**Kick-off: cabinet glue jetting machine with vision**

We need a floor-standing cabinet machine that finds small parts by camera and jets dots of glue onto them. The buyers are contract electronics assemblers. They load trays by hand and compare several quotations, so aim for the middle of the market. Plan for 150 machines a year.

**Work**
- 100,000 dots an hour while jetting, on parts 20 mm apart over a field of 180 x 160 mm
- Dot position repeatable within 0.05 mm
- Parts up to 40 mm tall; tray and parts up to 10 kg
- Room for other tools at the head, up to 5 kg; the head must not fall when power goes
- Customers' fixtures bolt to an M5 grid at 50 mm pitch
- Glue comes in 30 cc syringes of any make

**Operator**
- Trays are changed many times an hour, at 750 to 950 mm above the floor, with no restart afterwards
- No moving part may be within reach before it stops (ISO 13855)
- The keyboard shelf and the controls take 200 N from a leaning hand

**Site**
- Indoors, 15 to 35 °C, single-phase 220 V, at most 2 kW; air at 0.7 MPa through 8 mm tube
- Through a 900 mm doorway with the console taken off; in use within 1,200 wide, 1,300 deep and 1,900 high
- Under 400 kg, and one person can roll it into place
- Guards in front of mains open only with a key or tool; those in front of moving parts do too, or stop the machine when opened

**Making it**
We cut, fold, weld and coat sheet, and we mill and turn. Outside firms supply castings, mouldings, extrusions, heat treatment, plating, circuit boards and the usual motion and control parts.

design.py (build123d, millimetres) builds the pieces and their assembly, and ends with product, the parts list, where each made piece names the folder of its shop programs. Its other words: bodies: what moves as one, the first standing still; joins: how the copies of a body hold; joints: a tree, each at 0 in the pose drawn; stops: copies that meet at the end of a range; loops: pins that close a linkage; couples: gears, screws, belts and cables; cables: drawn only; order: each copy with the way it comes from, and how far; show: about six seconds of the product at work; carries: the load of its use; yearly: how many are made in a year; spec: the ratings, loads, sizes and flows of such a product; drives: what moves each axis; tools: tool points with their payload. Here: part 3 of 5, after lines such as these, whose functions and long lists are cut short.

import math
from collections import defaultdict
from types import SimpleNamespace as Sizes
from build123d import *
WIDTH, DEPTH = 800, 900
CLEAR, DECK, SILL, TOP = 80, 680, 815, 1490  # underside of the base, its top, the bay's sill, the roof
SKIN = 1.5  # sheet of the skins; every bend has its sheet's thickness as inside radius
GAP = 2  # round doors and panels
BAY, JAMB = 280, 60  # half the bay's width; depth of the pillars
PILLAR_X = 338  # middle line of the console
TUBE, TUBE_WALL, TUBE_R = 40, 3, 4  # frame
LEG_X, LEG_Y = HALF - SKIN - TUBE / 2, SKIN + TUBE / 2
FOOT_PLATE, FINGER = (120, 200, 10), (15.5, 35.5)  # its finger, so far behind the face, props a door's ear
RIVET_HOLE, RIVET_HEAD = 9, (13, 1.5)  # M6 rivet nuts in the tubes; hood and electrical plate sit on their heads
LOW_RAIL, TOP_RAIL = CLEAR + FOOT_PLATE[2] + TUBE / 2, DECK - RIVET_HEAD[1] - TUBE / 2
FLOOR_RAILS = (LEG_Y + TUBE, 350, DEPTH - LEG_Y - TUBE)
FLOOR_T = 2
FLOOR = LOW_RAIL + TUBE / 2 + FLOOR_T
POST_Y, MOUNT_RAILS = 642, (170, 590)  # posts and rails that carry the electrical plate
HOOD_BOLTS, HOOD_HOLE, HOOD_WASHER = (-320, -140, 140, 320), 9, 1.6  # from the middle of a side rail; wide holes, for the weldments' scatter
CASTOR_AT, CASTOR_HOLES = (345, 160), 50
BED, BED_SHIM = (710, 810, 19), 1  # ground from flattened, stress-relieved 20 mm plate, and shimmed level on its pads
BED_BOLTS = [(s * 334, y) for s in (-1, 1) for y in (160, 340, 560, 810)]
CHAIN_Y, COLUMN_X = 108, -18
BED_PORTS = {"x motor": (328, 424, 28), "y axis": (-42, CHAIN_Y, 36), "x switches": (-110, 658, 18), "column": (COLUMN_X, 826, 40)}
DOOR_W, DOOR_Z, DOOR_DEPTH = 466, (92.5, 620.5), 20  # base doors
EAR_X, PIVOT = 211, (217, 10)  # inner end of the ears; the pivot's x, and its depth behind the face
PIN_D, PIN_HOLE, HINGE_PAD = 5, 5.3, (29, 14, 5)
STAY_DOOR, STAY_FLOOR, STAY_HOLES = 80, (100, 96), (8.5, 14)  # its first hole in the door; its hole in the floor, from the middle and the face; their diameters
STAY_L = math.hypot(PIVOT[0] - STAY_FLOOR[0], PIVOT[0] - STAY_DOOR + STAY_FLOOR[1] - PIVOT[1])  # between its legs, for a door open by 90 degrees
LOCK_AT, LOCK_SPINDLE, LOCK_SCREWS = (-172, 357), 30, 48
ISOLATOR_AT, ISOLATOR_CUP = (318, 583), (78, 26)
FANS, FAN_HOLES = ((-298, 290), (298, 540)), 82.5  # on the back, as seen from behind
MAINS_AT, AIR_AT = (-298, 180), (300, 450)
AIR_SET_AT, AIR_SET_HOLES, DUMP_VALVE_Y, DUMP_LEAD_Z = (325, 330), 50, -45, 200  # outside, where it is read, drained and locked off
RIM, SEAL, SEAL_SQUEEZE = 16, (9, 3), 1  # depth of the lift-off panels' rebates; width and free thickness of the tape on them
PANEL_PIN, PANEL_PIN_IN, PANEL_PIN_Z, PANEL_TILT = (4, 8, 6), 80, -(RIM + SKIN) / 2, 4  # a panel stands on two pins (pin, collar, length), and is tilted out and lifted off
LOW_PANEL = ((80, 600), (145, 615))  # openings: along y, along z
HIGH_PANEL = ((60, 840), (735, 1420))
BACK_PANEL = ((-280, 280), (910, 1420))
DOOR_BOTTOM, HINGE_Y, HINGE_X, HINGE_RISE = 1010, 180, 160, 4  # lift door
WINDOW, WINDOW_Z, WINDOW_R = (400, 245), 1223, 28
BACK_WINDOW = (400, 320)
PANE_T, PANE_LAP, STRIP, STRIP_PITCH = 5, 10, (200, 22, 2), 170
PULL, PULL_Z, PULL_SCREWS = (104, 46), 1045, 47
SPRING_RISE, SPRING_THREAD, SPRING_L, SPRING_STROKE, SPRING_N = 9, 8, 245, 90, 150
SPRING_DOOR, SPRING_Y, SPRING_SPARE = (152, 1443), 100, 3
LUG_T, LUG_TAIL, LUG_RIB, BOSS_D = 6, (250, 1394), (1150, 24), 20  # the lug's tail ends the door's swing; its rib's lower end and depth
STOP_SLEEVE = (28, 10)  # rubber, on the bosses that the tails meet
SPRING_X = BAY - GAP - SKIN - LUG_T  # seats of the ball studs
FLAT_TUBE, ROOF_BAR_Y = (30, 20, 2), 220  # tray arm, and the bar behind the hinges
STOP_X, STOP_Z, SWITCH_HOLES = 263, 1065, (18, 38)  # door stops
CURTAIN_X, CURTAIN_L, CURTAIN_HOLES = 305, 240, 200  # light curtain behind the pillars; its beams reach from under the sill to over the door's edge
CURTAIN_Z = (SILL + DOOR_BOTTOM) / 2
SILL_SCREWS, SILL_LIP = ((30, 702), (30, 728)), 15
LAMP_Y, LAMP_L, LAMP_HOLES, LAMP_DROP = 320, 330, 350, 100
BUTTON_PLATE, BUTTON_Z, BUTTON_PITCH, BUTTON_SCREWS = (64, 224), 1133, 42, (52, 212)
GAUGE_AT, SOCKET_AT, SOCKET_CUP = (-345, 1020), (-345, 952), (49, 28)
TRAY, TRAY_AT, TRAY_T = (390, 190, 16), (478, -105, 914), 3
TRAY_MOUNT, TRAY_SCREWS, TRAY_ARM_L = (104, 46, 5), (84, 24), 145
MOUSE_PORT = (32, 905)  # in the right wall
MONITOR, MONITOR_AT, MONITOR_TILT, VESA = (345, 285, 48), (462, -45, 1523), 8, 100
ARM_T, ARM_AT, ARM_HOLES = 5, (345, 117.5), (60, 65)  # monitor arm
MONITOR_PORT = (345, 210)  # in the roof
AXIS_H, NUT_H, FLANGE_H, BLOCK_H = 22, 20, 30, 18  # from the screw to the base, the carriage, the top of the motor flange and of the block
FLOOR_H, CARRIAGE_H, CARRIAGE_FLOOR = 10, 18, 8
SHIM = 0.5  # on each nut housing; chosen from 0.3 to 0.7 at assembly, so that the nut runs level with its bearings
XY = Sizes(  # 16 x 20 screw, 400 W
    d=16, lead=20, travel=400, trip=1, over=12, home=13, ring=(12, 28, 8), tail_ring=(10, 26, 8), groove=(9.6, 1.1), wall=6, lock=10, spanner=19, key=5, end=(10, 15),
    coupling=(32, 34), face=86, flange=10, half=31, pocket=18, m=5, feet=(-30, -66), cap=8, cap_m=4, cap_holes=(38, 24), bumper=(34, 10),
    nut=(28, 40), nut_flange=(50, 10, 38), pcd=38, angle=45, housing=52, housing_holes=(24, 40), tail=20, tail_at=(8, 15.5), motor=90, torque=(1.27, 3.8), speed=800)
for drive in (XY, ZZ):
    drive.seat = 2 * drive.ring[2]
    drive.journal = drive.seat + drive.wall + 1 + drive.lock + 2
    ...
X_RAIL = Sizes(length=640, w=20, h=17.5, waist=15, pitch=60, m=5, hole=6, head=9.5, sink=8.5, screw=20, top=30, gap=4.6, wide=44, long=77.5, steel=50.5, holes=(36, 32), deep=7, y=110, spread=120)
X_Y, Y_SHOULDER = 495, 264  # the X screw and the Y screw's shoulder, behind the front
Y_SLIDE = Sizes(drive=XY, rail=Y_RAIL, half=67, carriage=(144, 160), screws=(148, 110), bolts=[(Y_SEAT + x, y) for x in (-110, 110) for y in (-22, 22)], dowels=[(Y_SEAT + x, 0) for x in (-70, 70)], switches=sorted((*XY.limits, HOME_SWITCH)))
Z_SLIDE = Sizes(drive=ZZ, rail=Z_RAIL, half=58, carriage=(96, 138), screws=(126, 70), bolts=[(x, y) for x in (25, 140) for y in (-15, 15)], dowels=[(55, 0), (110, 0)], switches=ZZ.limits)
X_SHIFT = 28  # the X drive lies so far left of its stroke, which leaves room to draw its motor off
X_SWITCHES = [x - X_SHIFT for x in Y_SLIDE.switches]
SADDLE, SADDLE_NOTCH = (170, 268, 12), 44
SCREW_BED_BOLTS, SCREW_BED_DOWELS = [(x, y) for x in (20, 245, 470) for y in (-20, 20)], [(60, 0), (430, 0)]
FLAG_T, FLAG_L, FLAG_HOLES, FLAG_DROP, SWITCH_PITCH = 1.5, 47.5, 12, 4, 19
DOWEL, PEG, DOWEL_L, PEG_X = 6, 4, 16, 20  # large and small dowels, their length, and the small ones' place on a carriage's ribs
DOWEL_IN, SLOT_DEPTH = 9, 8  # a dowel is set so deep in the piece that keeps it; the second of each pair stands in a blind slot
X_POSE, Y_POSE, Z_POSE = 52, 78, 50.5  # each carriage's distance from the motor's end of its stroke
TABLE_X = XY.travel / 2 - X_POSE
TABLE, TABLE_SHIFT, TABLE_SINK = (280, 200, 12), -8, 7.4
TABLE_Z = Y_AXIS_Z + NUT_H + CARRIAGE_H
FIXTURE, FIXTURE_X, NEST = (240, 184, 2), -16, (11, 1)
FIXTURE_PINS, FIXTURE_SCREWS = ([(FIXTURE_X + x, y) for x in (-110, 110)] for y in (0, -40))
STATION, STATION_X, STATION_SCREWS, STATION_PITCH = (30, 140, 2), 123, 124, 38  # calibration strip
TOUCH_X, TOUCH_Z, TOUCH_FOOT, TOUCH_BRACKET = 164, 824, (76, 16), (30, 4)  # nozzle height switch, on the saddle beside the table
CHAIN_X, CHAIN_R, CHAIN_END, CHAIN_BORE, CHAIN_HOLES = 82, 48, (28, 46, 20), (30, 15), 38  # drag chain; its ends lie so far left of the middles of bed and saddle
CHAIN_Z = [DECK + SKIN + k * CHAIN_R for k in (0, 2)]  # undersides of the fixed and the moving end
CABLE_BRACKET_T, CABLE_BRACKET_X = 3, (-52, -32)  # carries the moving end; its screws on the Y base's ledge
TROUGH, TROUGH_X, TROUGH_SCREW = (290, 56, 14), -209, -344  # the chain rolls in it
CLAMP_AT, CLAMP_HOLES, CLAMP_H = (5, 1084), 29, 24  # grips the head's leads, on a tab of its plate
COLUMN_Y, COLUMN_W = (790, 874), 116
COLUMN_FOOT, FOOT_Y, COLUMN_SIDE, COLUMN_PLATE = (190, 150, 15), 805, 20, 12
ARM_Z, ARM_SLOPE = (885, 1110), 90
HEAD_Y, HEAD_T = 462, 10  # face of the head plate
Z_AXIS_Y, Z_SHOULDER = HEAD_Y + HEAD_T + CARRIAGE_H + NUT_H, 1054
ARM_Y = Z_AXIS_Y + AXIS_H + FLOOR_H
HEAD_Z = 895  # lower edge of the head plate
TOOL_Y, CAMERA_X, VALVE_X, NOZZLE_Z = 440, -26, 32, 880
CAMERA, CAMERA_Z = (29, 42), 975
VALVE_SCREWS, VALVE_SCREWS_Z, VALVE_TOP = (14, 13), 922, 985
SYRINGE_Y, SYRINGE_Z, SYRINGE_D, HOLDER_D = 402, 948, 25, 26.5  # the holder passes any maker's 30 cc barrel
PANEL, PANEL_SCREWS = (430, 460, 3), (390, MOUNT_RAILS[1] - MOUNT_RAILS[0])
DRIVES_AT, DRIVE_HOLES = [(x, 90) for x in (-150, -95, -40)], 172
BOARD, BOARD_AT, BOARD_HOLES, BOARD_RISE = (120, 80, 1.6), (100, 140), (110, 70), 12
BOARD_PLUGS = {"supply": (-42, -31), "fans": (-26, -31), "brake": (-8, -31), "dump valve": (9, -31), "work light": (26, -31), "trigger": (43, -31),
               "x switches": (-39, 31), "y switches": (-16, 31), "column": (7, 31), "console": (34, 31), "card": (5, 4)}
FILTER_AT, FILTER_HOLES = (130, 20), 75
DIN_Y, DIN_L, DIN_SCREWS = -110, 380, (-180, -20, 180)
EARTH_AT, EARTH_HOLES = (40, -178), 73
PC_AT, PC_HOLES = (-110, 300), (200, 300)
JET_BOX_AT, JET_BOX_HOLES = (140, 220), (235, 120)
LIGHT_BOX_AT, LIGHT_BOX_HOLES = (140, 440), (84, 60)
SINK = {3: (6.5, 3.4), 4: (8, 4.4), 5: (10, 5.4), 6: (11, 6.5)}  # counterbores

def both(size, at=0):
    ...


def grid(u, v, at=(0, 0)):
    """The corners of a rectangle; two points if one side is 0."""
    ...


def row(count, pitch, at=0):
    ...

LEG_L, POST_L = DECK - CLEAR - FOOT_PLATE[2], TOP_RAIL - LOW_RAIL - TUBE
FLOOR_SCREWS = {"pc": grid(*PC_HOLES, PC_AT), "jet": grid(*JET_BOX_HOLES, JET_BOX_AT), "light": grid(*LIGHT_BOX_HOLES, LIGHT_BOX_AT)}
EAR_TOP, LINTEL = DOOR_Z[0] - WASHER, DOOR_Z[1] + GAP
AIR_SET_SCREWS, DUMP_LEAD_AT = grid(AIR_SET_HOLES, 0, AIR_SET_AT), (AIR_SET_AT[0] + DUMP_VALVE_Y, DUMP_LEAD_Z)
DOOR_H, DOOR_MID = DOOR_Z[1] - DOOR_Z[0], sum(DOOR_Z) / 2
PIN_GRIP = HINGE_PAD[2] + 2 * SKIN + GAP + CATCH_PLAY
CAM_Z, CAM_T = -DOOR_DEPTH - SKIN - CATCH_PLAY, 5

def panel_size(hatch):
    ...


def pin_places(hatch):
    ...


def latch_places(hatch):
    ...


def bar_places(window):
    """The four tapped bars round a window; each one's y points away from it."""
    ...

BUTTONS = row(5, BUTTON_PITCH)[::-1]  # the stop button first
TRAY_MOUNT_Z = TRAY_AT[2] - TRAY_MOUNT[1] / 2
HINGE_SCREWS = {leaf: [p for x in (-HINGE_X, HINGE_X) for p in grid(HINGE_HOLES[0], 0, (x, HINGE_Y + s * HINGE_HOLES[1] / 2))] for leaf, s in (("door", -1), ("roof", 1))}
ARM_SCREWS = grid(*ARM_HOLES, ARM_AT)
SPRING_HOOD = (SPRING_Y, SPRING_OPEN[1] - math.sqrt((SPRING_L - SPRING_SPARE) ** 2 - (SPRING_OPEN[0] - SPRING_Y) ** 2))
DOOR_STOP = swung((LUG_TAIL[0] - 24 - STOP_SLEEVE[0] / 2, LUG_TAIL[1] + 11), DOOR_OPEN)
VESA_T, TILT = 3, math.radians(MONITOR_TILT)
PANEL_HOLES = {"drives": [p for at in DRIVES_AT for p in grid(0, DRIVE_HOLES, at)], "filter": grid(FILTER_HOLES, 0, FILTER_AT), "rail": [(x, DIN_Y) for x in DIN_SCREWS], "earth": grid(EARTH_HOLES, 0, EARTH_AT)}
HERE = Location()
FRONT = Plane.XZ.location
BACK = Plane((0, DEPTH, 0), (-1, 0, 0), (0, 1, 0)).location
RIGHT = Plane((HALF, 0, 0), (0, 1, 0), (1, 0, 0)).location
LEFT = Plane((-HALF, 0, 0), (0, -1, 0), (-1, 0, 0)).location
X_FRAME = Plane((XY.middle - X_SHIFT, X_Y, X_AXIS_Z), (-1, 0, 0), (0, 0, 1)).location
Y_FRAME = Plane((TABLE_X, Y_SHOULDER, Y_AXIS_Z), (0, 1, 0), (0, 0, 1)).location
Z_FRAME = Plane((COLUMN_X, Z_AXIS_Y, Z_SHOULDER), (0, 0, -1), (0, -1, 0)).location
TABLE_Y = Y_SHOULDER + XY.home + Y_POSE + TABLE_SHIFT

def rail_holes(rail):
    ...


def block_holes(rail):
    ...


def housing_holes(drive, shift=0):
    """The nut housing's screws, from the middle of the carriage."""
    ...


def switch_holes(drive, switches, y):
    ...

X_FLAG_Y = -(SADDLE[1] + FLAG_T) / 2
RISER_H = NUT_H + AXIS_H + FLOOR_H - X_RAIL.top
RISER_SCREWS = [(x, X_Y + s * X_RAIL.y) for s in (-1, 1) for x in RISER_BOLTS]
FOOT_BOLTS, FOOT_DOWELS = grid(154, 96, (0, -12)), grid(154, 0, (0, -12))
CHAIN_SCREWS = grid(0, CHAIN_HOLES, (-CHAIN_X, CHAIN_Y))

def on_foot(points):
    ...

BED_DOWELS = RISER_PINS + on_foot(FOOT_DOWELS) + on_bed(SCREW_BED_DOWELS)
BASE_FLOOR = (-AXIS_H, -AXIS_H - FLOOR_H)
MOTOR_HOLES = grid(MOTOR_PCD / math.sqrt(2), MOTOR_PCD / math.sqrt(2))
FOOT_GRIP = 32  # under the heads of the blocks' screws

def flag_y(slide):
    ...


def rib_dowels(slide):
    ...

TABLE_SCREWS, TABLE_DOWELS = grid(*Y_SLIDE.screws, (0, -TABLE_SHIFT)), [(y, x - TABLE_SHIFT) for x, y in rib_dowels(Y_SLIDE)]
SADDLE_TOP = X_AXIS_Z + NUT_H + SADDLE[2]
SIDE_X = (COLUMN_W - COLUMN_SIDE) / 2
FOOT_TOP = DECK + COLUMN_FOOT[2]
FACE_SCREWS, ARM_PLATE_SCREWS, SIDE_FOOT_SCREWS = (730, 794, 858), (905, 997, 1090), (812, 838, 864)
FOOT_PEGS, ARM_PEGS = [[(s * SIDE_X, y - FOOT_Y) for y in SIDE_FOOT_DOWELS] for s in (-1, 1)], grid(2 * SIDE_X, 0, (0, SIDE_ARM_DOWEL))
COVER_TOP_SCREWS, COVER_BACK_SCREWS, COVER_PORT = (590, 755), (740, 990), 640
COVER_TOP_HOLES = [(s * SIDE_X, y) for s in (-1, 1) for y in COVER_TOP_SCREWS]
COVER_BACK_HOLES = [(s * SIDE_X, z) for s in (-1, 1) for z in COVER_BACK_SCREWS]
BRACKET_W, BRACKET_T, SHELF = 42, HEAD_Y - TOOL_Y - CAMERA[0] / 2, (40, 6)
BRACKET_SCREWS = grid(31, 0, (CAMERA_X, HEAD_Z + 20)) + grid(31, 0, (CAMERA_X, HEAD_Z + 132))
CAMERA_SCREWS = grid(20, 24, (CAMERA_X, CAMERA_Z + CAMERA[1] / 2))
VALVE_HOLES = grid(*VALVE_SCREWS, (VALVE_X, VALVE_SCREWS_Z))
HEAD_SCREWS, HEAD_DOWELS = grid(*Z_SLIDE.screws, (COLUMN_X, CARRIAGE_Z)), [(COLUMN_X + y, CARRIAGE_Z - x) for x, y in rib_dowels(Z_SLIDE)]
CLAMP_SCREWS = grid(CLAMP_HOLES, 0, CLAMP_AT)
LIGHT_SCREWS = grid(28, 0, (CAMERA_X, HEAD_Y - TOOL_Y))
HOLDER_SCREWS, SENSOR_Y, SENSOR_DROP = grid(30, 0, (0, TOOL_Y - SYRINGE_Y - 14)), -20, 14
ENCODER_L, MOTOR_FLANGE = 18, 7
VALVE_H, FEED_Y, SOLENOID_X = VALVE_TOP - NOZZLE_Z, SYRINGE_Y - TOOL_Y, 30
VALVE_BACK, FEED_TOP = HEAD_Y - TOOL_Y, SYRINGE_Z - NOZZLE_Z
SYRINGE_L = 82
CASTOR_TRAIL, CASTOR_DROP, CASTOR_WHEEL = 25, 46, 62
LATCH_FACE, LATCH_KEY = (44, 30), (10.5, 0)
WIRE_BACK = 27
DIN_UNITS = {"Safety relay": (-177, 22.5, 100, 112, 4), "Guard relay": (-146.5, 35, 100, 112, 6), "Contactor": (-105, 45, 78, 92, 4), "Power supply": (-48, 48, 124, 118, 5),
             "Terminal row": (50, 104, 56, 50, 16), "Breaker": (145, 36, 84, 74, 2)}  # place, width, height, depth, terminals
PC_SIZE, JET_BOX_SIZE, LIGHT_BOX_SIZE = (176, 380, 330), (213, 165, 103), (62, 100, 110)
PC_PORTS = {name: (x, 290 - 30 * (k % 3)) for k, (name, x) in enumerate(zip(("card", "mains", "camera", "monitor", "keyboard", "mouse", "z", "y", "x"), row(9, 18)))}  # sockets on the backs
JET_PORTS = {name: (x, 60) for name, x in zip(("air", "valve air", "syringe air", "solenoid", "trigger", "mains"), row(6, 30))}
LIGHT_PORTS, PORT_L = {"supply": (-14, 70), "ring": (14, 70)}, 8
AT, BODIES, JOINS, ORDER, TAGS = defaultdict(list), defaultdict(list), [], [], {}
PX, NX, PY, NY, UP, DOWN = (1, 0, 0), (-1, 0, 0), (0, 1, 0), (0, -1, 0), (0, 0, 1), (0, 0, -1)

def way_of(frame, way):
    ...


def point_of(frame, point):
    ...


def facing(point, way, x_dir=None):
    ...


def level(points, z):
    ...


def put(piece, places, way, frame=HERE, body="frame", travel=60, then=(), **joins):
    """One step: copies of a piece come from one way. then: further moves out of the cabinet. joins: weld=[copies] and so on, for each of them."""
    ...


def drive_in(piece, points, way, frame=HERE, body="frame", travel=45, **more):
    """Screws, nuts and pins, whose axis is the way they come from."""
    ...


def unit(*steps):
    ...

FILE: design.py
def group(name, steps, way, frame=HERE, travel=100):
    return [{"group": name, "steps": steps}, {"put": ["@" + name], "from": way_of(frame, way), "travel": travel}]


def last(piece, count=1):
    return [f"{piece}-{k + 1}" for k in range(len(AT[piece]))][-count:]


def copies(piece, *numbers):
    return [f"{piece}-{k}" for k in numbers]


def earth_tag(name, at, frame, host, body="frame", way=DOWN):
    """Stud-welded on the inside of a sheet, and masked for the powder."""
    TAGS[name] = frame * facing(at, way)
    return put("Earth tag", [TAGS[name]], way_of(frame, way), body=body, travel=20, weld=host)


SIDES = (-1, 1)
FLOOR_TAGS = {"frame": (-22, 740), "by front door": (200, 65), "by back door": (-200, DEPTH - 65), "by low panel -1": (-320, 140), "by low panel 1": (320, 140)}
ALONG_Y, UPRIGHT = Rot(0, 0, 90), Rot(0, 90, 0)
OUT_OF_BASE = (0, 0, DECK)  # the base is filled from above, before the bed goes on


def base_weldment():
    """MIG fillets on the tubes; floor and skins are stitched to them, and their seams dressed."""
    steps = []
    for k, s in enumerate(SIDES):
        for y, flip in ((LEG_Y, 0), (DEPTH - LEG_Y, 180)):
            turn = Rot(0, 0, flip) * Rot(0, 180 * ((s > 0) == (flip > 0)), 0)
            steps += [put("Foot plate", [Pos(s * LEG_X, y, CLEAR + FOOT_PLATE[2] / 2) * turn], UP),
                      put("Weld nut", [(s * LEG_X, y, CLEAR + FOOT_PLATE[2])], UP, weld=last("Foot plate")),
                      put("Leg", [Pos(s * LEG_X, y, DECK - LEG_L / 2) * UPRIGHT], UP, weld=last("Foot plate"))]
        steps += [put("Side rail", [Pos(s * LEG_X, DEPTH / 2, LOW_RAIL) * ALONG_Y], (s, 0, 0), weld=last("Leg", 2) + last("Foot plate", 2)),
                  put("Post", [Pos(s * LEG_X, POST_Y, (LOW_RAIL + TOP_RAIL) / 2) * Rot(0, -s * 90, 0)], (s, 0, 0), weld=last("Side rail")),
                  put("Side rail", [Pos(s * LEG_X, DEPTH / 2, TOP_RAIL) * ALONG_Y], UP, weld=last("Leg", 2) + last("Post"))]
    steps += [put("Cross rail", [(0, y, LOW_RAIL) for y in FLOOR_RAILS], UP, weld=copies("Side rail", 1, 3))]
    steps += group("floor", [put("Floor", [(0, 0, FLOOR)], UP, weld=last("Cross rail", 3)),
                             drive_in("Clinch nut M4", level(sum(FLOOR_SCREWS.values(), []), FLOOR - FLOOR_T), DOWN, press=last("Floor")),
                             *[earth_tag(name, (*at, FLOOR), HERE, last("Floor"), way=UP) for name, at in FLOOR_TAGS.items()]], UP, travel=600)
    steps += [put("Cross rail", [Pos(0, POST_Y, z) * Rot(-90, 0, 0) for z in MOUNT_RAILS], PY, weld=last("Post", 2))]
    for y, legs in ((LEG_Y, (1, 3)), (DEPTH - LEG_Y, (2, 4))):
        steps += [put("Cross rail", [Pos(0, y, TOP_RAIL) * Rot(180, 0, 0)], UP, weld=copies("Leg", *legs))]
    for s, rail in zip(SIDES, (2, 4)):
        steps += [put("Bed pad", [Pos(x, y, DECK - BED[2] - BED_SHIM) * Rot(0, 0, 90 - s * 90) for x, y in BED_BOLTS if s * x > 0], UP, weld=copies("Side rail", rail))]
    steps += group("base front", [put("Base front", [HERE], UP, FRONT), put("Isolator cup", [Pos(*ISOLATOR_AT, -SKIN - ISOLATOR_CUP[1]) * Rot(180, 0, 0)], DOWN, FRONT, weld=last("Base front"))], NY)
    JOINS.extend(["Base front-1", other, "weld"] for other in copies("Leg", 1, 3) + copies("Cross rail", 6))
    steps += group("base back", [put("Base back", [HERE], UP, BACK, weld=copies("Leg", 2, 4) + copies("Cross rail", 7)),
                                 drive_in("Clinch nut M4", level(AIR_SET_SCREWS, -SKIN), DOWN, BACK, press=last("Base back"))], PY)
    for frame, rails in ((LEFT * Pos(0, CLEAR + DECK) * Rot(0, 0, 180), (1, 2)), (RIGHT, (3, 4))):
        steps += [put("Base side", [HERE], UP, frame, weld=copies("Side rail", *rails) + ["Base front-1", "Base back-1"])]
    for s, rail in zip(SIDES, (2, 4)):  # after the powder
        steps += [drive_in("Rivet nut", [(s * LEG_X, DEPTH / 2 + y, TOP_RAIL + TUBE / 2) for y in HOOD_BOLTS], UP, stake=copies("Side rail", rail))]
    for z, rail in zip(MOUNT_RAILS, (4, 5)):
        steps += [drive_in("Rivet nut", [(x, POST_Y + TUBE / 2, z) for x in both(PANEL_SCREWS[0])], PY, stake=copies("Cross rail", rail))]
    return steps


def feet_and_castors():
    feet = [(s * LEG_X, y) for s in SIDES for y in (LEG_Y, DEPTH - LEG_Y)]
    castors = [(s * CASTOR_AT[0], y, turn) for s in SIDES for y, turn in ((CASTOR_AT[1], 0), (DEPTH - CASTOR_AT[1], 180))]
    steps = []
    for x, y, turn in castors:
        frame = Pos(x, y, CLEAR) * Rot(0, 0, turn)
        steps += [unit(put("Castor fork", [HERE], DOWN, frame), put("Castor wheel", [(CASTOR_TRAIL, 0, -CASTOR_DROP)], DOWN, frame))]
    steps += [drive_in("Cap screw M6x12", [p for x, y, _ in castors for p in level(grid(CASTOR_HOLES, CASTOR_HOLES, (x, y)), CLEAR - 3)], DOWN)]
    for k, (x, y) in enumerate(feet, 1):
        steps += group(f"foot {k}", [unit(put("Levelling foot", [(x, y, 0)], UP), put("Foot pad", [(x, y, 0)], UP)), put("Thin nut M16", [(x, y, CLEAR - 8)], UP)], DOWN)
    return steps


PLATE = Plane((0, POST_Y + TUBE / 2 + RIVET_HEAD[1] + PANEL[2], sum(MOUNT_RAILS) / 2), NX, PY).location
ISOLATOR = FRONT * Pos(*ISOLATOR_AT, -ISOLATOR_CUP[1])
AIR_SET = Pos(-AIR_SET_AT[0], DEPTH, AIR_SET_AT[1]) * ALONG_Y


def electrics():
    board_holes = grid(*BOARD_HOLES, BOARD_AT)
    plate = [put("Electrical plate", [HERE], UP, PLATE),
             put("Standoff", level(board_holes, -PANEL[2]), DOWN, PLATE, press=last("Electrical plate")),
             drive_in("Clinch nut M4", level(sum(PANEL_HOLES.values(), []), -PANEL[2]), DOWN, PLATE, press=last("Electrical plate")),
             put("Interface board", [(*BOARD_AT, BOARD_RISE - PANEL[2])], UP, PLATE),
             drive_in("Button screw M3x6", level(board_holes, BOARD_RISE - PANEL[2] + BOARD[2]), UP, PLATE),
             put("Servo drive", level(DRIVES_AT, 0), UP, PLATE),
             put("Mains filter", [(*FILTER_AT, 0)], UP, PLATE),
             put("DIN rail", [(0, DIN_Y, 0)], UP, PLATE),
             put("Earth bar", [(*EARTH_AT, 0)], UP, PLATE),
             drive_in("Button screw M4x8", level(PANEL_HOLES["drives"], 2) + level(PANEL_HOLES["filter"], 1.5) + level(PANEL_HOLES["rail"], 1), UP, PLATE),
             put("Toothed washer", level(PANEL_HOLES["earth"], 8), UP, PLATE),
             drive_in("Button screw M4x14", level(PANEL_HOLES["earth"], 8.5), UP, PLATE)]
    plate += [put(name, [(x, DIN_Y, 0)], PX, PLATE, travel=DIN_L, clamp=last("DIN rail")) for name, (x, *_) in DIN_UNITS.items()]
    steps = group("electrical plate", plate, UP, PLATE, 300)
    steps += [drive_in("Cap screw M6x16", level(grid(*PANEL_SCREWS), 0), UP, PLATE)]
    steps += [put(name, [(*at, FLOOR)], UP, travel=600) for name, at in (("Industrial PC", PC_AT), ("Jet controller", JET_BOX_AT), ("Light controller", LIGHT_BOX_AT))]
    steps += [drive_in("Button screw M4x8", level(sum(FLOOR_SCREWS.values(), []), FLOOR + 2), UP),
              put("Air set", [HERE], PX, AIR_SET),
              drive_in("Button screw M4x8", [(3, y, 0) for y in both(AIR_SET_HOLES)], PX, AIR_SET),
              put("Grommet 20", [(*DUMP_LEAD_AT, 0)], UP, BACK),
              *[put("Fan", [(x, z, -SKIN)], DOWN, BACK, travel=42, then=[(math.copysign(60, x), 0, 0), OUT_OF_BASE]) for x, z in FANS],
              put("Fan filter", level(FANS, 0), UP, BACK),
              drive_in("Button screw M4x20", [p for fan in FANS for p in level(grid(FAN_HOLES, FAN_HOLES, fan), 9)], UP, BACK),
              put("Mains gland", [(*MAINS_AT, 0)], UP, BACK), drive_in("Gland nut", [(*MAINS_AT, -SKIN)], DOWN, BACK, then=[OUT_OF_BASE]),
              put("Air inlet", [(*AIR_AT, 0)], UP, BACK), drive_in("Air inlet nut", [(*AIR_AT, -SKIN)], DOWN, BACK, then=[OUT_OF_BASE]),
              put("Isolator", [(0, 0, -SKIN)], DOWN, ISOLATOR, travel=45, then=[(-50, 0, 0), OUT_OF_BASE]), put("Isolator plate", [HERE], UP, ISOLATOR),
              drive_in("Button screw M4x14", level(grid(48, 48), 4), UP, ISOLATOR),
              put("Isolator knob", [(0, 0, 7.2)], UP, ISOLATOR, press=last("Isolator"))]  # sold with the switch, and locked on its square by a screw of its own
    return steps


def guides(axis, rail, frame, middle, pose, fixed, moving):
    """The master rail lies against its shoulder, and the second follows it; the blocks are slid on from the far end."""
    z = NUT_H - rail.top
    steps = [put(f"{axis} rail", [(middle, s * rail.y, z) for s in SIDES], UP, frame, fixed),
             drive_in(f"Cap screw M{rail.m}x{rail.screw}", [(middle + x, s * rail.y, z + rail.h - rail.sink) for s in SIDES for x in rail_holes(rail)], UP, frame, fixed)]
    return steps + [put(f"{axis} block", [(pose + x, s * rail.y, z) for s in SIDES], PX, frame, moving, rail.length) for x in both(rail.spread)]


def screw_drive(axis, size, drive, frame, pose, base, fixed, moving):
    """The screw gets its nut and both blocks on the bench, and is lowered onto the base's dowels; coupling and motor follow."""
    spin, m, at, b, tail = f"{axis.lower()} screw", drive.m, drive.nut_at + pose, drive.ring[2], drive.thread
    steps = [put(f"{size} motor block", [HERE], UP, frame, fixed)]
    for x in (-2 * b, -b):
        steps += [unit(put(f"{size} bearing outer", [(x, 0, 0)], PX, frame, fixed), put(f"{size} bearing inner", [(x, 0, 0)], PX, frame, spin))]
    steps += [put(f"{size} bearing cap", [HERE], PX, frame, fixed),
              drive_in(f"Cap screw M{drive.cap_m}x{2 * drive.cap_m + 2}", [(drive.cap - SINK[drive.cap_m][1], y, z) for y, z in grid(*drive.cap_holes)], PX, frame, fixed),
              put(f"{size} bumper", [(drive.cap, 0, 0)], PX, frame, fixed, glue=last(f"{size} bearing cap"))]
    steps += group(f"{axis} screw", [
        unit(put(f"{size} ball screw", [HERE], UP, frame, spin), put(f"{size} ball nut", [(at, 0, 0)], UP, frame, moving)),
        put(f"{size} nut housing", [(at, 0, 0)], NX, frame, moving, at + 110),
        drive_in(f"Cap screw M{m}x12", [(at + drive.nut[1] + drive.nut_flange[1] - SINK[m][1], y, z) for y, z in drive.nut_holes], PX, frame, moving)], PX, frame)
    steps += [put(f"{size} bearing spacer", [facing((-drive.seat, 0, 0), NX)], NX, frame, spin, 90),
              put(f"{size} lock nut", [(-drive.seat - drive.wall - 1, 0, 0)], NX, frame, spin, 80),
              put(f"{size} bumper", [(tail - drive.bumper[1], 0, 0)], PX, frame, fixed, 40),
              unit(put(f"{size} tail bearing outer", [(drive.length, 0, 0)], PX, frame, fixed, 30), put(f"{size} tail bearing inner", [(drive.length, 0, 0)], PX, frame, spin, press=last(f"{size} ball screw"))),  # k5 journal, drawn at its nominal size
              put(f"{size} circlip", [(drive.length + drive.tail_ring[2], 0, 0)], PX, frame, spin, 20),
              put(f"{size} tail block", [(tail, 0, 0)], PX, frame, fixed, 40, glue=last(f"{size} bumper"))]
    steps = [put("Dowel 4x16", level(drive.foot_dowels + drive.tail_dowels, -AXIS_H - DOWEL_IN), UP, frame, fixed, press=base), *group(f"{axis} drive", steps, UP, frame)]
    steps += [drive_in(f"Cap screw M{m}x40", level(drive.foot_holes + drive.tail_holes, FOOT_GRIP - AXIS_H), UP, frame, fixed, 70),
              put(f"{size} coupling", [(-drive.journal - 2, 0, 0)], NX, frame, spin, clamp=last(f"{size} ball screw"))]
    motor = frame * Pos(-drive.face, 0, 0) * Rot(-90 * (axis == "Z"), 0, 0)
    steps += [unit(put(f"{size} motor", [HERE], NX, motor, fixed), put(f"{size} encoder", [(ENCODER_L - drive.motor, 0, 0)], NX, motor, fixed),
                   put(f"{size} rotor", [HERE], NX, motor, spin, clamp=last(f"{size} coupling"))),
              drive_in("Cap screw M4x16", [(-MOTOR_FLANGE, y, z) for y, z in MOTOR_HOLES], NX, motor, fixed),
              put(f"{size} nut shim", [(at + drive.nut[1] / 2, 0, NUT_H - SHIM)], UP, frame, moving)]
    return steps


def switches(drive, places, y, z, frame, body):
    return [put("Slot switch", [(drive.home + x, y, z) for x in places], UP, frame, body),
            drive_in("Cap screw M3x10", level(switch_holes(drive, places, y), z + 4), UP, frame, body)]


def flag(point, way, frame, body):
    face = frame * facing(point, way, NX if way == PY else PX)
    return [put("Switch flag", [HERE], PY, face, body), drive_in("Button screw M3x6", level(grid(FLAG_HOLES, 0), FLAG_T), UP, face, body)]


TOUCH = Pos(TABLE_X + TOUCH_X, TOOL_Y, TOUCH_Z)

def x_axis():
    pose, top = XY.home - X_SHIFT + X_POSE, NUT_H + SADDLE[2]
    steps = [put("Bed shim", level(BED_BOLTS, DECK - BED[2] - BED_SHIM), UP), put("Bed", [(0, 0, DECK)], UP), drive_in("Cap screw M10x30", level(BED_BOLTS, DECK), UP),
             put("Dowel 6x16", level(BED_DOWELS, DECK - DOWEL_IN), UP, press=last("Bed")),
             *[put(name, [(0, X_Y + s * X_RAIL.y, DECK + RISER_H)], UP) for s, name in zip(SIDES, ("Riser", "Plain riser"))],
             drive_in("Cap screw M6x25", level(RISER_SCREWS, DECK + RISER_H - SINK[6][1]), UP),
             put("Screw bed", [HERE], UP, X_FRAME),
             drive_in("Cap screw M6x14", level(SCREW_BED_BOLTS, -AXIS_H - SINK[6][1]), UP, X_FRAME)]
    steps += [put("Cable trough", [(0, 0, DECK)], UP), drive_in("Button screw M4x8", [(TROUGH_SCREW, CHAIN_Y, CHAIN_Z[0])], UP),
              put("Drag chain end", [(-CHAIN_X, CHAIN_Y, CHAIN_Z[0])], UP), drive_in("Cap screw M4x30", level(CHAIN_SCREWS, CHAIN_Z[0] + CHAIN_END[2]), UP)]
    steps += [put(f"Cable sleeve {d}", [(x, y, DECK)], UP, rests=last("Bed")) for name, (x, y, d) in BED_PORTS.items() if name != "column"]
    steps += switches(XY, X_SWITCHES, X_FLAG_Y, -AXIS_H - FLOOR_H, X_FRAME, "frame")
    steps += guides("X", X_RAIL, X_FRAME, XY.middle - X_SHIFT, pose, "frame", "saddle")
    steps += screw_drive("X", "XY", XY, X_FRAME, X_POSE, last("Screw bed"), "frame", "saddle")
    saddle = X_FRAME * Pos(pose, 0, 0)
    steps += [put("Saddle", [(0, 0, NUT_H)], UP, saddle, "saddle"),
              drive_in("Cap screw M5x12", level(block_holes(X_RAIL), top - SINK[5][1]), UP, saddle, "saddle"),
              drive_in("Cap screw M5x14", level(housing_holes(XY, X_SHIFT), top - SINK[5][1]), UP, saddle, "saddle"),
              put("Touch bracket", [(TABLE_X, TOOL_Y, SADDLE_TOP)], UP, body="saddle"),
              drive_in("Button screw M4x14", level(grid(0, TOUCH_FOOT[1], (TABLE_X + TOUCH_FOOT[0], TOOL_Y)), SADDLE_TOP + TOUCH_BRACKET[1]), UP, body="saddle"),
              put("Touch switch", [HERE], UP, TOUCH, "saddle"), drive_in("Sensor nut", [(0, 0, -TOUCH_BRACKET[1])], DOWN, TOUCH, "saddle", 25, then=[(0, 60, 0), (0, 0, 60)])]
    return steps + flag((0, -SADDLE[1] / 2, NUT_H + FLAG_DROP), NY, saddle, "saddle")


def slide(axis, size, sizes, frame, pose, host, fixed, moving):
    drive, rail = sizes.drive, sizes.rail
    middle, floor = frame * Pos(drive.home + pose, 0, 0), NUT_H + CARRIAGE_FLOOR
    steps = [put("Dowel 6x16", level(sizes.dowels, BASE_FLOOR[1] - DOWEL_IN), UP, frame, fixed, press=[host]),
             put(f"{axis} base", [HERE], UP, frame, fixed),
             drive_in("Cap screw M6x14", level(sizes.bolts, -AXIS_H - SINK[6][1]), UP, frame, fixed)]
    steps += guides(axis, rail, frame, drive.middle, drive.home + pose, fixed, moving)
    steps += screw_drive(axis, size, drive, frame, pose, last(f"{axis} base"), fixed, moving)
    steps += switches(drive, sizes.switches, flag_y(sizes), -AXIS_H, frame, fixed)
    steps += [put(f"{axis} carriage", [(0, 0, NUT_H)], UP, middle, moving),
              drive_in(f"Cap screw M{rail.m}x8", level(block_holes(rail), floor - SINK[rail.m][1]), UP, middle, moving),
              drive_in(f"Cap screw M{drive.m}x10", level(housing_holes(drive), floor - SINK[drive.m][1]), UP, middle, moving),
              put("Dowel 4x16", level(rib_dowels(sizes), NUT_H + CARRIAGE_H - DOWEL_IN), UP, middle, moving, press=last(f"{axis} carriage"))]
    steps += flag((0, sizes.carriage[1] / 2, NUT_H + CARRIAGE_H - FLAG_DROP), PY, middle, moving)
    return steps + [put(f"{axis} cover", [(0, 0, FLANGE_H)], UP, frame, fixed), drive_in("Button screw M3x6", level(drive.cover_holes, FLANGE_H + SKIN), UP, frame, fixed)]


CABLE_BRACKET = Y_FRAME * Pos(0, CHAIN_X, -AXIS_H)
TABLE_FRAME = Pos(TABLE_X, TABLE_Y, TABLE_Z)


def table():
    top, on = TABLE[2], dict(frame=TABLE_FRAME, body="table")
    return [put("Cable bracket", [HERE], UP, CABLE_BRACKET, "saddle"),
            drive_in("Button screw M4x10", [(x, 0, CABLE_BRACKET_T) for x in CABLE_BRACKET_X], UP, CABLE_BRACKET, "saddle"),
            put("Drag chain end", [(TABLE_X - CHAIN_X, CHAIN_Y, CHAIN_Z[1])], UP, body="saddle"),
            drive_in("Cap screw M4x25", level(CHAIN_SCREWS, CHAIN_Z[1] + CHAIN_END[2]), UP, Pos(TABLE_X, 0), "saddle"),
            put("Work plate", [HERE], UP, **on),
            drive_in("Cap screw M5x12", level(TABLE_SCREWS, top - TABLE_SINK), UP, **on),
            *[put(name, [(*at, top)], UP, press=last("Work plate"), **on) for name, at in zip(("Round pin", "Diamond pin"), FIXTURE_PINS)],
            put("Fixture", [(0, 0, top)], UP, **on),
            drive_in("Thumb screw", level(FIXTURE_SCREWS, top + FIXTURE[2]), UP, **on),
            put("Calibration plate", [(STATION_X, 0, top)], UP, **on),
            drive_in("Button screw M3x10", level(grid(0, STATION_SCREWS, (STATION_X, 0)), top + STATION[2]), UP, **on),
            put("Dot plate", [(STATION_X, 0, top)], UP, glue=last("Work plate"), **on),
            put("Purge cup", [(STATION_X, STATION_PITCH, top + STATION[2])], UP, rests=last("Calibration plate"), **on)]


COLUMN = Pos(COLUMN_X, 0, 0)


def column():
    face, arm = COLUMN * Pos(0, COLUMN_Y[0], 0) * FRONT, COLUMN * Pos(0, ARM_Y, 0) * FRONT
    steps = [put("Column foot", [(0, FOOT_Y, DECK)], UP, COLUMN),
             put(f"Cable sleeve {BED_PORTS['column'][2]}", [(0, BED_PORTS["column"][1], FOOT_TOP)], UP, COLUMN, rests=last("Column foot"))]
    for s, pair in zip(SIDES, FOOT_PEGS):
        steps += group(f"column side {s}", [put("Column side", [(s * SIDE_X, 0, 0)], UP, COLUMN),
                                            put("Dowel 4x16", level(on_foot(pair), FOOT_TOP + DOWEL_IN - DOWEL_L), DOWN, press=last("Column side"))], UP)
    steps += [drive_in("Cap screw M6x20", [(s * SIDE_X, y, DECK + SINK[6][1]) for s in SIDES for y in SIDE_FOOT_SCREWS], DOWN, COLUMN)]
    steps += [put("Dowel 4x16", [(*at, -COLUMN_PLATE - DOWEL_IN)], UP, arm, press=[side]) for at, side in zip(ARM_PEGS, last("Column side", 2))]
    for name, frame, heights in (("Column face", face, FACE_SCREWS), ("Arm plate", arm, ARM_PLATE_SCREWS)):
        steps += [put(name, [HERE], UP, frame), drive_in("Cap screw M6x20", [(s * SIDE_X, z, -SINK[6][1]) for s in SIDES for z in heights], UP, frame)]
    steps += slide("Z", "Z", Z_SLIDE, Z_FRAME, Z_POSE, "Arm plate-1", "frame", "head")
    steps += [put("Column cover", [HERE], (0, 1, 1), COLUMN),
              drive_in("Button screw M4x8", level(COVER_TOP_HOLES, ARM_Z[1] + SKIN), UP, COLUMN),
              drive_in("Button screw M4x8", [(x, COLUMN_Y[1] + SKIN, z) for x, z in COVER_BACK_HOLES], PY, COLUMN),
              put("Grommet 50", [(0, COVER_PORT, ARM_Z[1] + SKIN)], UP, COLUMN)]
    return group("column", steps, UP) + [drive_in("Cap screw M8x30", level(on_foot(FOOT_BOLTS), FOOT_TOP), UP)]


HEAD = Pos(0, HEAD_Y, 0) * FRONT
NOZZLE, HOLDER = Pos(VALVE_X, TOOL_Y, NOZZLE_Z), Pos(VALVE_X, SYRINGE_Y, VALVE_TOP)


def head():
    on = dict(frame=HEAD, body="head")
    steps = [put("Head plate", [HERE], UP, **on), drive_in("Cap screw M5x12", level(HEAD_SCREWS, -SINK[5][1]), UP, **on)]
    steps += group("camera", [
        put("Camera bracket", [HERE], UP, **on),
        put("Ring light", [(CAMERA_X, TOOL_Y, HEAD_Z)], DOWN, body="head"),
        drive_in("Button screw M3x10", [(x, HEAD_Z + SHELF[1], z) for x, z in LIGHT_SCREWS], PY, **on),
        *group("optics", [put(name, [(CAMERA_X, TOOL_Y, CAMERA_Z)], DOWN, body="head") for name in ("Camera", "Lens")], NY),
        drive_in("Cap screw M3x8", level(CAMERA_SCREWS, SINK[3][1]), DOWN, **on)], NY)
    return steps + [
        drive_in("Cap screw M4x16", level(BRACKET_SCREWS, BRACKET_T), UP, **on),
        put("Cable clamp", [Pos(*CLAMP_AT) * ALONG_Y], UP, **on), drive_in("Cap screw M4x30", level(CLAMP_SCREWS, CLAMP_H), UP, **on),
        unit(put("Jet valve", [HERE], NY, NOZZLE, "head"), put("Valve solenoid", [HERE], NY, NOZZLE, "head"), put("Valve striker", [HERE], NY, NOZZLE, "striker")),
        drive_in("Cap screw M3x40", level(VALVE_HOLES, VALVE_BACK + 11), UP, **on),
        put("Air fitting", [(SOLENOID_X, -8, 100)], UP, NOZZLE, "head"),
        *group("syringe holder", [put("Syringe holder", [HERE], UP, HOLDER, "head"), drive_in("Level sensor", [(0, SENSOR_Y, -SENSOR_DROP)], NY, HOLDER, "head"),
                                  drive_in("Sensor nut", [(0, SENSOR_Y + 2, -SENSOR_DROP)], PY, HOLDER, "head")], UP),
        drive_in("Cap screw M3x8", level(HOLDER_SCREWS, 2), UP, HOLDER, "head"),
        unit(put("Syringe", [(VALVE_X, SYRINGE_Y, SYRINGE_Z)], UP, body="head"), put("Syringe cap", [(VALVE_X, SYRINGE_Y, SYRINGE_Z + SYRINGE_L)], UP, body="head"))]


ROOF = Pos(0, 0, TOP)
CONSOLE, TRAY_FACE = FRONT * Pos(PILLAR_X, BUTTON_Z), FRONT * Pos(PILLAR_X, TRAY_MOUNT_Z)
SOCKET = FRONT * Pos(*SOCKET_AT, -SOCKET_CUP[1])
STOPS = {s: Pos(s * BAY, DOOR_DEPTH + SKIN, STOP_Z) * Rot(0, 90 - s * 90, 0) for s in SIDES}
LAMP_Z = TOP - SKIN - PANE_T - LAMP_DROP
SWITCH_AT = (STOP_X, DOOR_DEPTH + SKIN, STOP_Z + sum(SWITCH_HOLES) / 2)


def hood():
    """Corner seams are welded and dressed; brackets and cheeks are plug-welded."""
    steps = []
    for s, name, wall, frame in ((-1, "Left pillar", "Hood left", LEFT), (1, "Right pillar", "Hood right", RIGHT)):
        stop = [put("Stop bracket", [STOPS[s]], PY, weld=[f"{name}-1"]), drive_in("Clinch nut M4", [(STOP_X - BAY, 2, 0)], PY, STOPS[s], press=last("Stop bracket"))]
        if s > 0:
            stop += [drive_in("Clinch nut M3", [(STOP_X - BAY, 2, z) for z in SWITCH_HOLES], PY, STOPS[s], press=last("Stop bracket"))]
        curtain = [put("Curtain bracket", [Pos(s * (BAY + SKIN), JAMB, CURTAIN_Z) * Rot(0, 90 - s * 90, 0)], PY, weld=[f"{name}-1"]),
                   drive_in("Clinch nut M3", [(s * CURTAIN_X, JAMB - 2, z) for z in both(CURTAIN_HOLES, CURTAIN_Z)], NY, press=last("Curtain bracket"))]
        side = [put(name, [HERE], UP, FRONT),
                drive_in("Clinch nut M4", [(s * (BAY + SKIN), y, z) for y, z in SILL_SCREWS], (s, 0, 0), travel=20, press=last(name)),
                *group(f"door stop {s}", stop, (-s, 0, 0)), *group(f"curtain bracket {s}", curtain, PY),
                put("Cheek", [facing((s * (BAY + SKIN + 1), 0, 0), PX, PY)], PY, travel=200, weld=last(name)),
                drive_in("Spring boss", [(s * (BAY + SKIN), *at) for at in (SPRING_HOOD, DOOR_STOP)], (-s, 0, 0), weld=last("Cheek"))]
        if s < 0:
            side[1:1] = [put("Socket cup", [Pos(0, 0, -SKIN) * Rot(180, 0, 0)], DOWN, SOCKET, weld=last(name)), earth_tag("hood", (-335, 760, -SKIN), FRONT, last(name))]
        else:
            side[1:1] = [drive_in("Clinch nut M3", level(grid(*BUTTON_SCREWS), -SKIN), DOWN, CONSOLE, travel=20, press=last(name)),
                         put("Backing plate", [(0, 0, -SKIN)], DOWN, TRAY_FACE, weld=last(name))]
        side += [put(wall, [HERE], UP, frame, weld=last(name)), earth_tag(f"by high panel {s}", (s * 190, 708, -SKIN), frame, last(wall))]
        steps += group(name.lower(), side, (s, 0, 0))
    steps += [put("Hood back", [HERE], UP, BACK, weld=["Hood left-1", "Hood right-1"]), earth_tag("by back panel 1", (-240, 870, -SKIN), BACK, last("Hood back"))]
    steps += group("roof", [put("Roof", [HERE], UP, ROOF, weld=["Hood left-1", "Hood right-1", "Hood back-1", "Left pillar-1", "Right pillar-1", *last("Cheek", 2)]),
                            drive_in("Clinch nut M4", level(HINGE_SCREWS["roof"], -SKIN), DOWN, ROOF, press=last("Roof")),
                            put("Backing plate", [(*ARM_AT, -SKIN)], DOWN, ROOF, weld=last("Roof")),
                            put("Roof bar", [facing((0, ROOF_BAR_Y, -SKIN - FLAT_TUBE[1] / 2), PX, PY)], DOWN, ROOF, weld=last("Roof") + last("Cheek", 2)),
                            earth_tag("by lift door", (60, 260, -SKIN), ROOF, last("Roof")),
                            put("Tapped bar", [Pos(x, LAMP_Y + STRIP_PITCH / 2, -SKIN) * ALONG_Y for x in both(LAMP_HOLES)], DOWN, ROOF, weld=last("Roof"))], UP)
    hangers = grid(LAMP_HOLES, 0, (0, LAMP_Y))
    steps += [drive_in("Lamp hanger", level(hangers, TOP - SKIN - PANE_T), DOWN),
              put("Work light", [facing((0, LAMP_Y, LAMP_Z), DOWN, PX)], DOWN),
              drive_in("Button screw M4x8", level(hangers, LAMP_Z - 2), DOWN),
              *[drive_in("Stop sleeve", [(s * (SPRING_X + STOP_SLEEVE[1]), *DOOR_STOP)], (-s, 0, 0), press=[boss]) for s, boss in zip(SIDES, copies("Spring boss", 2, 4))],
              put("Light curtain", [facing((s * CURTAIN_X, JAMB, CURTAIN_Z), PY, PX) for s in SIDES], PY),
              drive_in("Cap screw M3x22", [(s * CURTAIN_X, JAMB + 18, z) for s in SIDES for z in both(CURTAIN_HOLES, CURTAIN_Z)], PY),
              put("Wrist socket", [HERE], UP, SOCKET), drive_in("Socket nut", [(0, 0, -SKIN)], DOWN, SOCKET),
              put("Pressure switch", [(*GAUGE_AT, 0)], UP, FRONT, snap=["Left pillar-1"]),
              drive_in("Door buffer", [(s * STOP_X, DOOR_DEPTH + SKIN, STOP_Z) for s in SIDES], NY),
              put("Door switch", [facing(SWITCH_AT, NY, PX)], NY),
              drive_in("Button screw M3x16", [(STOP_X, SWITCH_AT[1] - 12, STOP_Z + z) for z in SWITCH_HOLES], NY)]
    return group("hood", steps, UP, travel=600) + [
        put("Sill", [HERE], UP, FRONT),  # it sets the bay's width before the hood is bolted down
        *[drive_in("Button screw M4x8", [(s * (BAY - SKIN), y, z) for y, z in SILL_SCREWS], (-s, 0, 0), travel=20) for s in SIDES],
        *[drive_in(name, [(s * LEG_X, DEPTH / 2 + y, z) for y in HOOD_BOLTS], UP, travel=20, then=[(-8 * s, 0, 0), (0, 0, 80), (100 * s, 0, 0)])
          for name, z in (("Hood washer", DECK + SKIN), ("Cap screw M6x16", DECK + SKIN + HOOD_WASHER)) for s in SIDES]]


SCREEN = Pos(MONITOR_AT) * Rot(MONITOR_TILT, 0, 0) * FRONT
KEYBOARD_AT, MOUSE_AT = (440, -122, TRAY_AT[2] + TRAY_T), (628, -122, TRAY_AT[2] + TRAY_T)


def console():
    pushes = [(0, y) for y in BUTTONS[1:]]
    steps = group("buttons", [put("Button plate", [HERE], UP, CONSOLE),
                              unit(*[put(name, [(0, BUTTONS[0], SKIN)], UP, CONSOLE) for name in ("Stop button", "Stop head")]),
                              drive_in("Stop button nut", [(0, BUTTONS[0], 0)], DOWN, CONSOLE),
                              put("Push button", level(pushes, SKIN), UP, CONSOLE), drive_in("Push button nut", level(pushes, 0), DOWN, CONSOLE)], NY)
    steps += [drive_in("Button screw M3x6", level(grid(*BUTTON_SCREWS), SKIN), UP, CONSOLE)]
    steps += group("tray", [put("Tray mount", [HERE], UP, TRAY_FACE),
                            put("Tray arm", [(0, (TRAY_MOUNT[1] - FLAT_TUBE[1]) / 2, TRAY_MOUNT[2])], UP, TRAY_FACE, weld=last("Tray mount")),
                            put("Tray", [Pos(TRAY_AT) * Rot(180, 0, 0)], UP, weld=last("Tray arm"))], NY)
    steps += [drive_in("Button screw M6x14", level(grid(*TRAY_SCREWS), TRAY_MOUNT[2]), UP, TRAY_FACE),
              put("Keyboard", [KEYBOARD_AT], UP, rests=last("Tray")), put("Mouse", [MOUSE_AT], UP, rests=last("Tray")),
              put("Grommet 20", [(*MOUSE_PORT, 0)], UP, RIGHT), put("Grommet 30", [(*MONITOR_PORT, 0)], UP, ROOF)]
    steps += group("monitor arm", [put("Monitor arm", [HERE], UP, ROOF), put("VESA plate", [HERE], UP, SCREEN, weld=last("Monitor arm"))], UP)
    return steps + [drive_in("Button screw M5x12", level(ARM_SCREWS, ARM_T), UP, ROOF), put("Monitor", [HERE], UP, SCREEN),
                    drive_in("Button screw M4x10", level(grid(VESA, VESA), -VESA_T), DOWN, SCREEN, travel=20)]


def glazing(name, window, frame, host, body):
    bars = [Pos(0, 0, -SKIN) * place for place in bar_places(window)]
    return [put("Tapped bar", bars, DOWN, frame, body, weld=host),
            *group(name.lower(), [put(name, [(0, 0, -SKIN)], DOWN, frame, body), put(f"{name} tape", [(0, 0, -SKIN)], DOWN, frame, body, glue=last(name))], DOWN, frame),
            put("Clamp strip", [bar * Pos(0, 0, -PANE_T) for bar in bars], DOWN, frame, body),
            drive_in("Button screw M4x6", [point_of(bar, (x, 0, -PANE_T - STRIP[2])) for bar in bars for x in both(STRIP_PITCH)], DOWN, frame, body)]


SPRING_WAY = Vector(0, SPRING_DOOR[0] - SPRING_HOOD[0], SPRING_DOOR[1] - SPRING_HOOD[1])
SPRINGS = {"left": -1, "right": 1}


def lift_door():
    on = dict(frame=ROOF, body="lift door")
    pull = FRONT * Pos(0, PULL_Z)
    steps = [put("Lift door", [HERE], UP, **on), drive_in("Clinch nut M4", level(HINGE_SCREWS["door"], -SKIN), DOWN, press=last("Lift door"), **on)]
    steps += [put("Spring lug", [facing((s * (SPRING_X + LUG_T / 2), 0, 0), PX, PY) for s in SIDES], DOWN, body="lift door", then=[(0, 60, 0)], weld=last("Lift door")),
              earth_tag("lift door", (60, 130, -SKIN), ROOF, last("Lift door"), "lift door")]
    steps += glazing("Front pane", WINDOW, FRONT * Pos(0, WINDOW_Z), last("Lift door"), "lift door")
    steps += [put("Door pull", [HERE], UP, pull, "lift door"), drive_in("Button screw M3x6", level(grid(2 * PULL_SCREWS, 0), -SKIN), DOWN, pull, "lift door"),
              put("Door magnet", [facing((STOP_X, SKIN, SWITCH_AT[2]), PY, PX)], PY, body="lift door", glue=last("Lift door"))]
    steps = [{"group": "lift door", "steps": steps}, {"put": ["@lift door"], "turn": {"at": [0, HINGE_Y, TOP + HINGE_RISE], "axis": NX, "angle": 45}, "path": [(0, -25, 70), (0, -100, 150)]}]
    for x in (-HINGE_X, HINGE_X):
        steps += [unit(put("Hinge fixed leaf", [(x, HINGE_Y, HINGE_RISE)], UP, ROOF), put("Hinge moving leaf", [(x, HINGE_Y, HINGE_RISE)], UP, **on))]
    steps += [drive_in("Button screw M4x8", level(HINGE_SCREWS["roof"], 2.5), UP, ROOF), drive_in("Button screw M4x8", level(HINGE_SCREWS["door"], 2.5), UP, **on)]
    for side, s in SPRINGS.items():
        low, high = (facing((s * (SPRING_X - SPRING_RISE), *at), (-s, 0, 0), SPRING_WAY) for at in (SPRING_HOOD, SPRING_DOOR))
        steps += [unit(put("Spring tube", [low], (-s, 0, 0), body=f"{side} spring tube", travel=25, then=[(0, 0, -150), (0, DEPTH, 0)]), put("Spring rod", [high], UP, body=f"{side} spring rod"),
                       put("Ball stud", [low], UP), put("Ball stud", [high], UP, body="lift door"))]
    return steps


def panels():
    steps = []
    walls = [("Low panel", LOW_PANEL, (220, 200), RIGHT, 1, "Base side-2"), ("Low panel", LOW_PANEL, (220, 200), LEFT, -1, "Base side-1"),
             ("High panel", HIGH_PANEL, (240, 790), RIGHT, 1, "Hood right-1"), ("High panel", HIGH_PANEL, (240, 790), LEFT, -1, "Hood left-1"),
             ("Back panel", BACK_PANEL, (-240, 970), BACK, 1, "Hood back-1")]
    for name, hatch, tag, face, s, wall in walls:
        frame, low = face * Pos(s * sum(hatch[0]) / 2, sum(hatch[1]) / 2), -panel_size(hatch)[1] / 2
        steps += [put(f"{name} seal", [(0, k * (low - GAP + SKIN + SEAL[0] / 2), -RIM) for k in SIDES], UP, frame, glue=[wall])]
        cover = [put(name, [HERE], UP, frame), earth_tag(f"{name.lower()} {s}", (s * tag[0], tag[1], -SKIN), face, last(name)),
                 drive_in("Panel pin", [(x, low, PANEL_PIN_Z) for x in pin_places(hatch)], NY, frame, press=last(name))]
        if hatch is BACK_PANEL:
            cover += glazing("Back pane", BACK_WINDOW, frame, last(name), "frame")
        tilt = {"at": point_of(frame, (0, low - GAP, PANEL_PIN_Z + PANEL_PIN[1] / 2)), "axis": way_of(frame, PX), "angle": PANEL_TILT}
        steps += [{"group": last(name)[0], "steps": cover}, {"put": ["@" + last(name)[0]], "turn": tilt, "path": [(0, 0, PANEL_PIN[2] + 2), way_of(frame, (0, 0, 100))]}]
        for (x, y), turn in zip(latch_places(hatch), (180, 0)):
            latch = frame * Pos(x, y) * Rot(0, 0, turn)
            steps += [put("Panel latch", [HERE], UP, latch, snap=last(name)) | {"turn": {"at": point_of(latch, (LATCH_FACE[0] / 2, 0, 0)), "axis": way_of(latch, PY), "angle": 90}}]
    return steps


DOORS = {"front": FRONT, "back": BACK}


def base_doors():
    steps = []
    for side, face in DOORS.items():
        door, lock = f"{side} door", face * Pos(*LOCK_AT)
        spindle = lock * Pos(0, LOCK_SPINDLE)
        pivots = [face * facing((PIVOT[0], z, -PIVOT[1]), way, PX) for z, way in ((DOOR_Z[0] + SKIN, PY), (DOOR_Z[1] - SKIN, NY))]
        steps += [drive_in("Nylon washer", [(PIVOT[0], EAR_TOP, -PIVOT[1])], PY, face, travel=15),
                  *group(door, [put("Base door", [(0, DOOR_MID, 0)], UP, face, door),
                                put("Hinge pad", pivots, way_of(face, DOWN), body=door, weld=last("Base door")),
                                earth_tag(door, (195, 290, -SKIN), face, last("Base door"), door),
                                put("Door stay", [(STAY_DOOR - STAY_L / 2, DOOR_Z[0] + SKIN, -PIVOT[1])], PY, face, door, 20, [way_of(face, (0, 0, -60))], rests=last("Base door")),
                                unit(put("Lock case", [HERE], UP, lock, door), put("Lock handle", [HERE], UP, spindle, f"{side} lock")),
                                drive_in("Button screw M4x6", level(grid(0, 2 * LOCK_SCREWS), -SKIN), DOWN, lock, door)], UP, face)]
        for pin in (pivot * Pos(0, 0, HINGE_PAD[2]) for pivot in pivots):
            steps += [put("Pivot pin", [HERE], UP, pin, door, 60, [way_of(face, (0, 0, -45)), OUT_OF_BASE]), put("E-clip", [(0, 0, -PIN_GRIP - 0.75)], NX, pin, door, 15)]
        steps += [put("Lock cam", [(0, 0, CAM_Z)], DOWN, spindle, f"{side} lock", 30, [OUT_OF_BASE]),
                  drive_in("Cam washer", [(0, 0, CAM_Z - CAM_T)], DOWN, spindle, f"{side} lock", 35, then=[OUT_OF_BASE]),
                  drive_in("Button screw M5x12", [(0, 0, CAM_Z - CAM_T - 1)], DOWN, spindle, f"{side} lock", 35, then=[OUT_OF_BASE])]
    return steps


ORDER += base_weldment() + feet_and_castors() + electrics() + base_doors() + x_axis() + column()
ORDER += slide("Y", "XY", Y_SLIDE, Y_FRAME, Y_POSE, "Saddle-1", "saddle", "table") + table()
ORDER += head() + hood() + console() + lift_door() + panels()


def placed(piece, shape):
    return [place * shape for place in AT[piece]]


POWER, SIGNAL, DATA, EARTH, AIR = "black rubber", "grey plastic", "#1c3f8f plastic", "#7fb51f plastic", "#1f7fd0 plastic"
CEILING = MOUNT_RAILS[1] + TUBE / 2  # the harness lies on the electrical plate's upper rail


def run(d, corners, body="frame", bend=4):
    """Points and directions of a lead that is bent round each corner, on so many diameters."""
    p = [Vector(c) for c in corners]
    ways, lengths = [(b - a).normalized() for a, b in zip(p, p[1:])], [(b - a).length for a, b in zip(p, p[1:])]
    points = [(p[0], ways[0])]
    for k, (a, b) in enumerate(zip(ways, ways[1:])):
        room = min(lengths[k] / (1 + (k > 0)), lengths[k + 1] / (1 + (k < len(ways) - 2)))
        reach = min(bend * d * math.tan(math.radians(a.get_angle(b)) / 2), room)
        points += [(p[k + 1] - a * reach, a), (p[k + 1] + b * reach, b)]
    points += [(p[-1], ways[-1])]
    return [[body, [round(v, 2) for v in at], [round(v, 3) for v in way]] for k, (at, way) in enumerate(points) if k == 0 or (at - points[k - 1][0]).length > 0.5]


def cable(d, finish, corners, moving=None, body="frame", bend=4):
    """moving: the body and corners of the end that travels; a free loop lies between the two."""
    return {"d": d, "finish": finish, "through": run(d, corners, body, bend) + (run(d, moving[1], moving[0], bend) if moving else [])}


def on_plate(u, v, w):
    return tuple(point_of(PLATE, (u, v, w)))


def terminal(name, k, side, out=28):
    """A lead's end in terminal k on the top (1) or bottom (-1) of a rail unit, and the corner before it."""
    u, w, h, deep, ways = DIN_UNITS[name]
    return [on_plate(u + row(ways, w / ways)[k], DIN_Y + side * v, deep - WIRE_BACK) for v in (h / 2, 62 + out)]


def drive_plug(axis, plug, out):
    (u, v), (du, dv, w) = DRIVES_AT["xyz".index(axis)], {"supply": (-10, -45, 145), "motor": (-10, 5, 145), "encoder": (10, -50, 143), "control": (10, 0, 143),
                                                        "logic": (-10, 40, 143), "sto": (10, 40, 143)}[plug]
    return [on_plate(u + du, v + dv, w), on_plate(u + du, v + dv, out)]


def board_plug(name, out, aside=0):
    u, v = BOARD_AT[0] + BOARD_PLUGS[name][0] + aside, BOARD_AT[1] + BOARD_PLUGS[name][1]
    return [on_plate(u, v, BOARD_RISE - PANEL[2] + BOARD[2] + 8), on_plate(u, v, out)]


def socket(at, size, port, stands=PORT_L, out=45):
    x, y, z = at[0] + port[0], at[1] + size[1] / 2 + stands, FLOOR + port[1]
    return [(x, y, z), (x, y + out, z)]


def pc(name):
    return socket(PC_AT, PC_SIZE, PC_PORTS[name], -3)


def jet_box(name):
    return socket(JET_BOX_AT, JET_BOX_SIZE, JET_PORTS[name])


def light_box(name):
    return socket(LIGHT_BOX_AT, LIGHT_BOX_SIZE, LIGHT_PORTS[name])


def overhead(start, end, rise):
    """From the start's last corner up to the harness, along it, and on to the end's last corner."""
    (x0, y0, _), (x1, y1, _), z = start[-1], end[-1], CEILING + rise
    knee = [(x0, y1, z)] if min(abs(x1 - x0), abs(y1 - y0)) > 60 else []
    return [*start, (x0, y0, z), *knee, (x1, y1, z), *end[::-1]]


def link(start, end):
    return [*start, *end[::-1]]


def port(name, dx=0, dy=0, rise=0):
    x, y, _ = BED_PORTS[name]
    return x + dx, y + dy, DECK + rise

def relay(name, k, n, side=1):
    """From a relay's terminal k out past the plate's edge, to lane n."""
    end, corner = terminal(name, k, side, 12 + 5 * n)
    return [end, corner, (PANEL[0] / 2 + 16 + 7 * (n % 4), corner[1] + 8 * n, corner[2])]


def through_relay(plug, name, k, out):
    """From a plug of the board, along under the drives, to a contact of a relay."""
    end, corner = terminal(name, k, 1, out)
    start = board_plug(plug, corner[1] - GRIP)
    return [*start, (*start[1][:2], corner[2]), corner, end]


def column_way(k, top):
    """Lane k of ten, down from over the column's grommet to the bed's port."""
    dx, dy = 14 * math.cos(k * math.pi / 5), 14 * math.sin(k * math.pi / 5)
    x, y, _ = port("column", dx, dy)
    return [(x, COVER_PORT - dy, top), (x, COVER_PORT - dy, ARM_Z[1] - 60 + dy), (x, y, ARM_Z[0] + 60 + dy)]


def to_head(d, finish, start, k, rise, past, end):
    """Up the column, past the Z motor at x = past, and in a free loop down onto the head."""
    way, top = column_way(k, ARM_Z[1] + 45 + 4 * k), ARM_Z[1] + 45 + 4 * k
    return cable(d, finish, overhead(start, [(past, HEAD_Y + HEAD_T, top + 40), (past, Z_AXIS_Y + 20, top + 30), (past, Z_AXIS_Y + 70, top + 10), *way], rise), ("head", end))


def clamped(dx, dy):
    """Down through the head's clamp, at this place in its bore."""
    return [(CLAMP_AT[0] + dx, HEAD_Y - CLAMP_H / 2 + dy, CLAMP_AT[1] + z) for z in (18, -18)]


CHAIN_LOW, CHAIN_HIGH = (z + CHAIN_END[2] / 2 for z in CHAIN_Z)
CHAIN_PIVOT = -CHAIN_X - CHAIN_END[0] / 2


def chain_run(dy):
    y, x = CHAIN_Y + dy, TABLE_X + CHAIN_PIVOT
    return cable(16, "black plastic", [(CHAIN_PIVOT, y, CHAIN_LOW), (CHAIN_PIVOT - 6, y, CHAIN_LOW)], ("saddle", [(x - 6, y, CHAIN_HIGH), (x, y, CHAIN_HIGH)]))
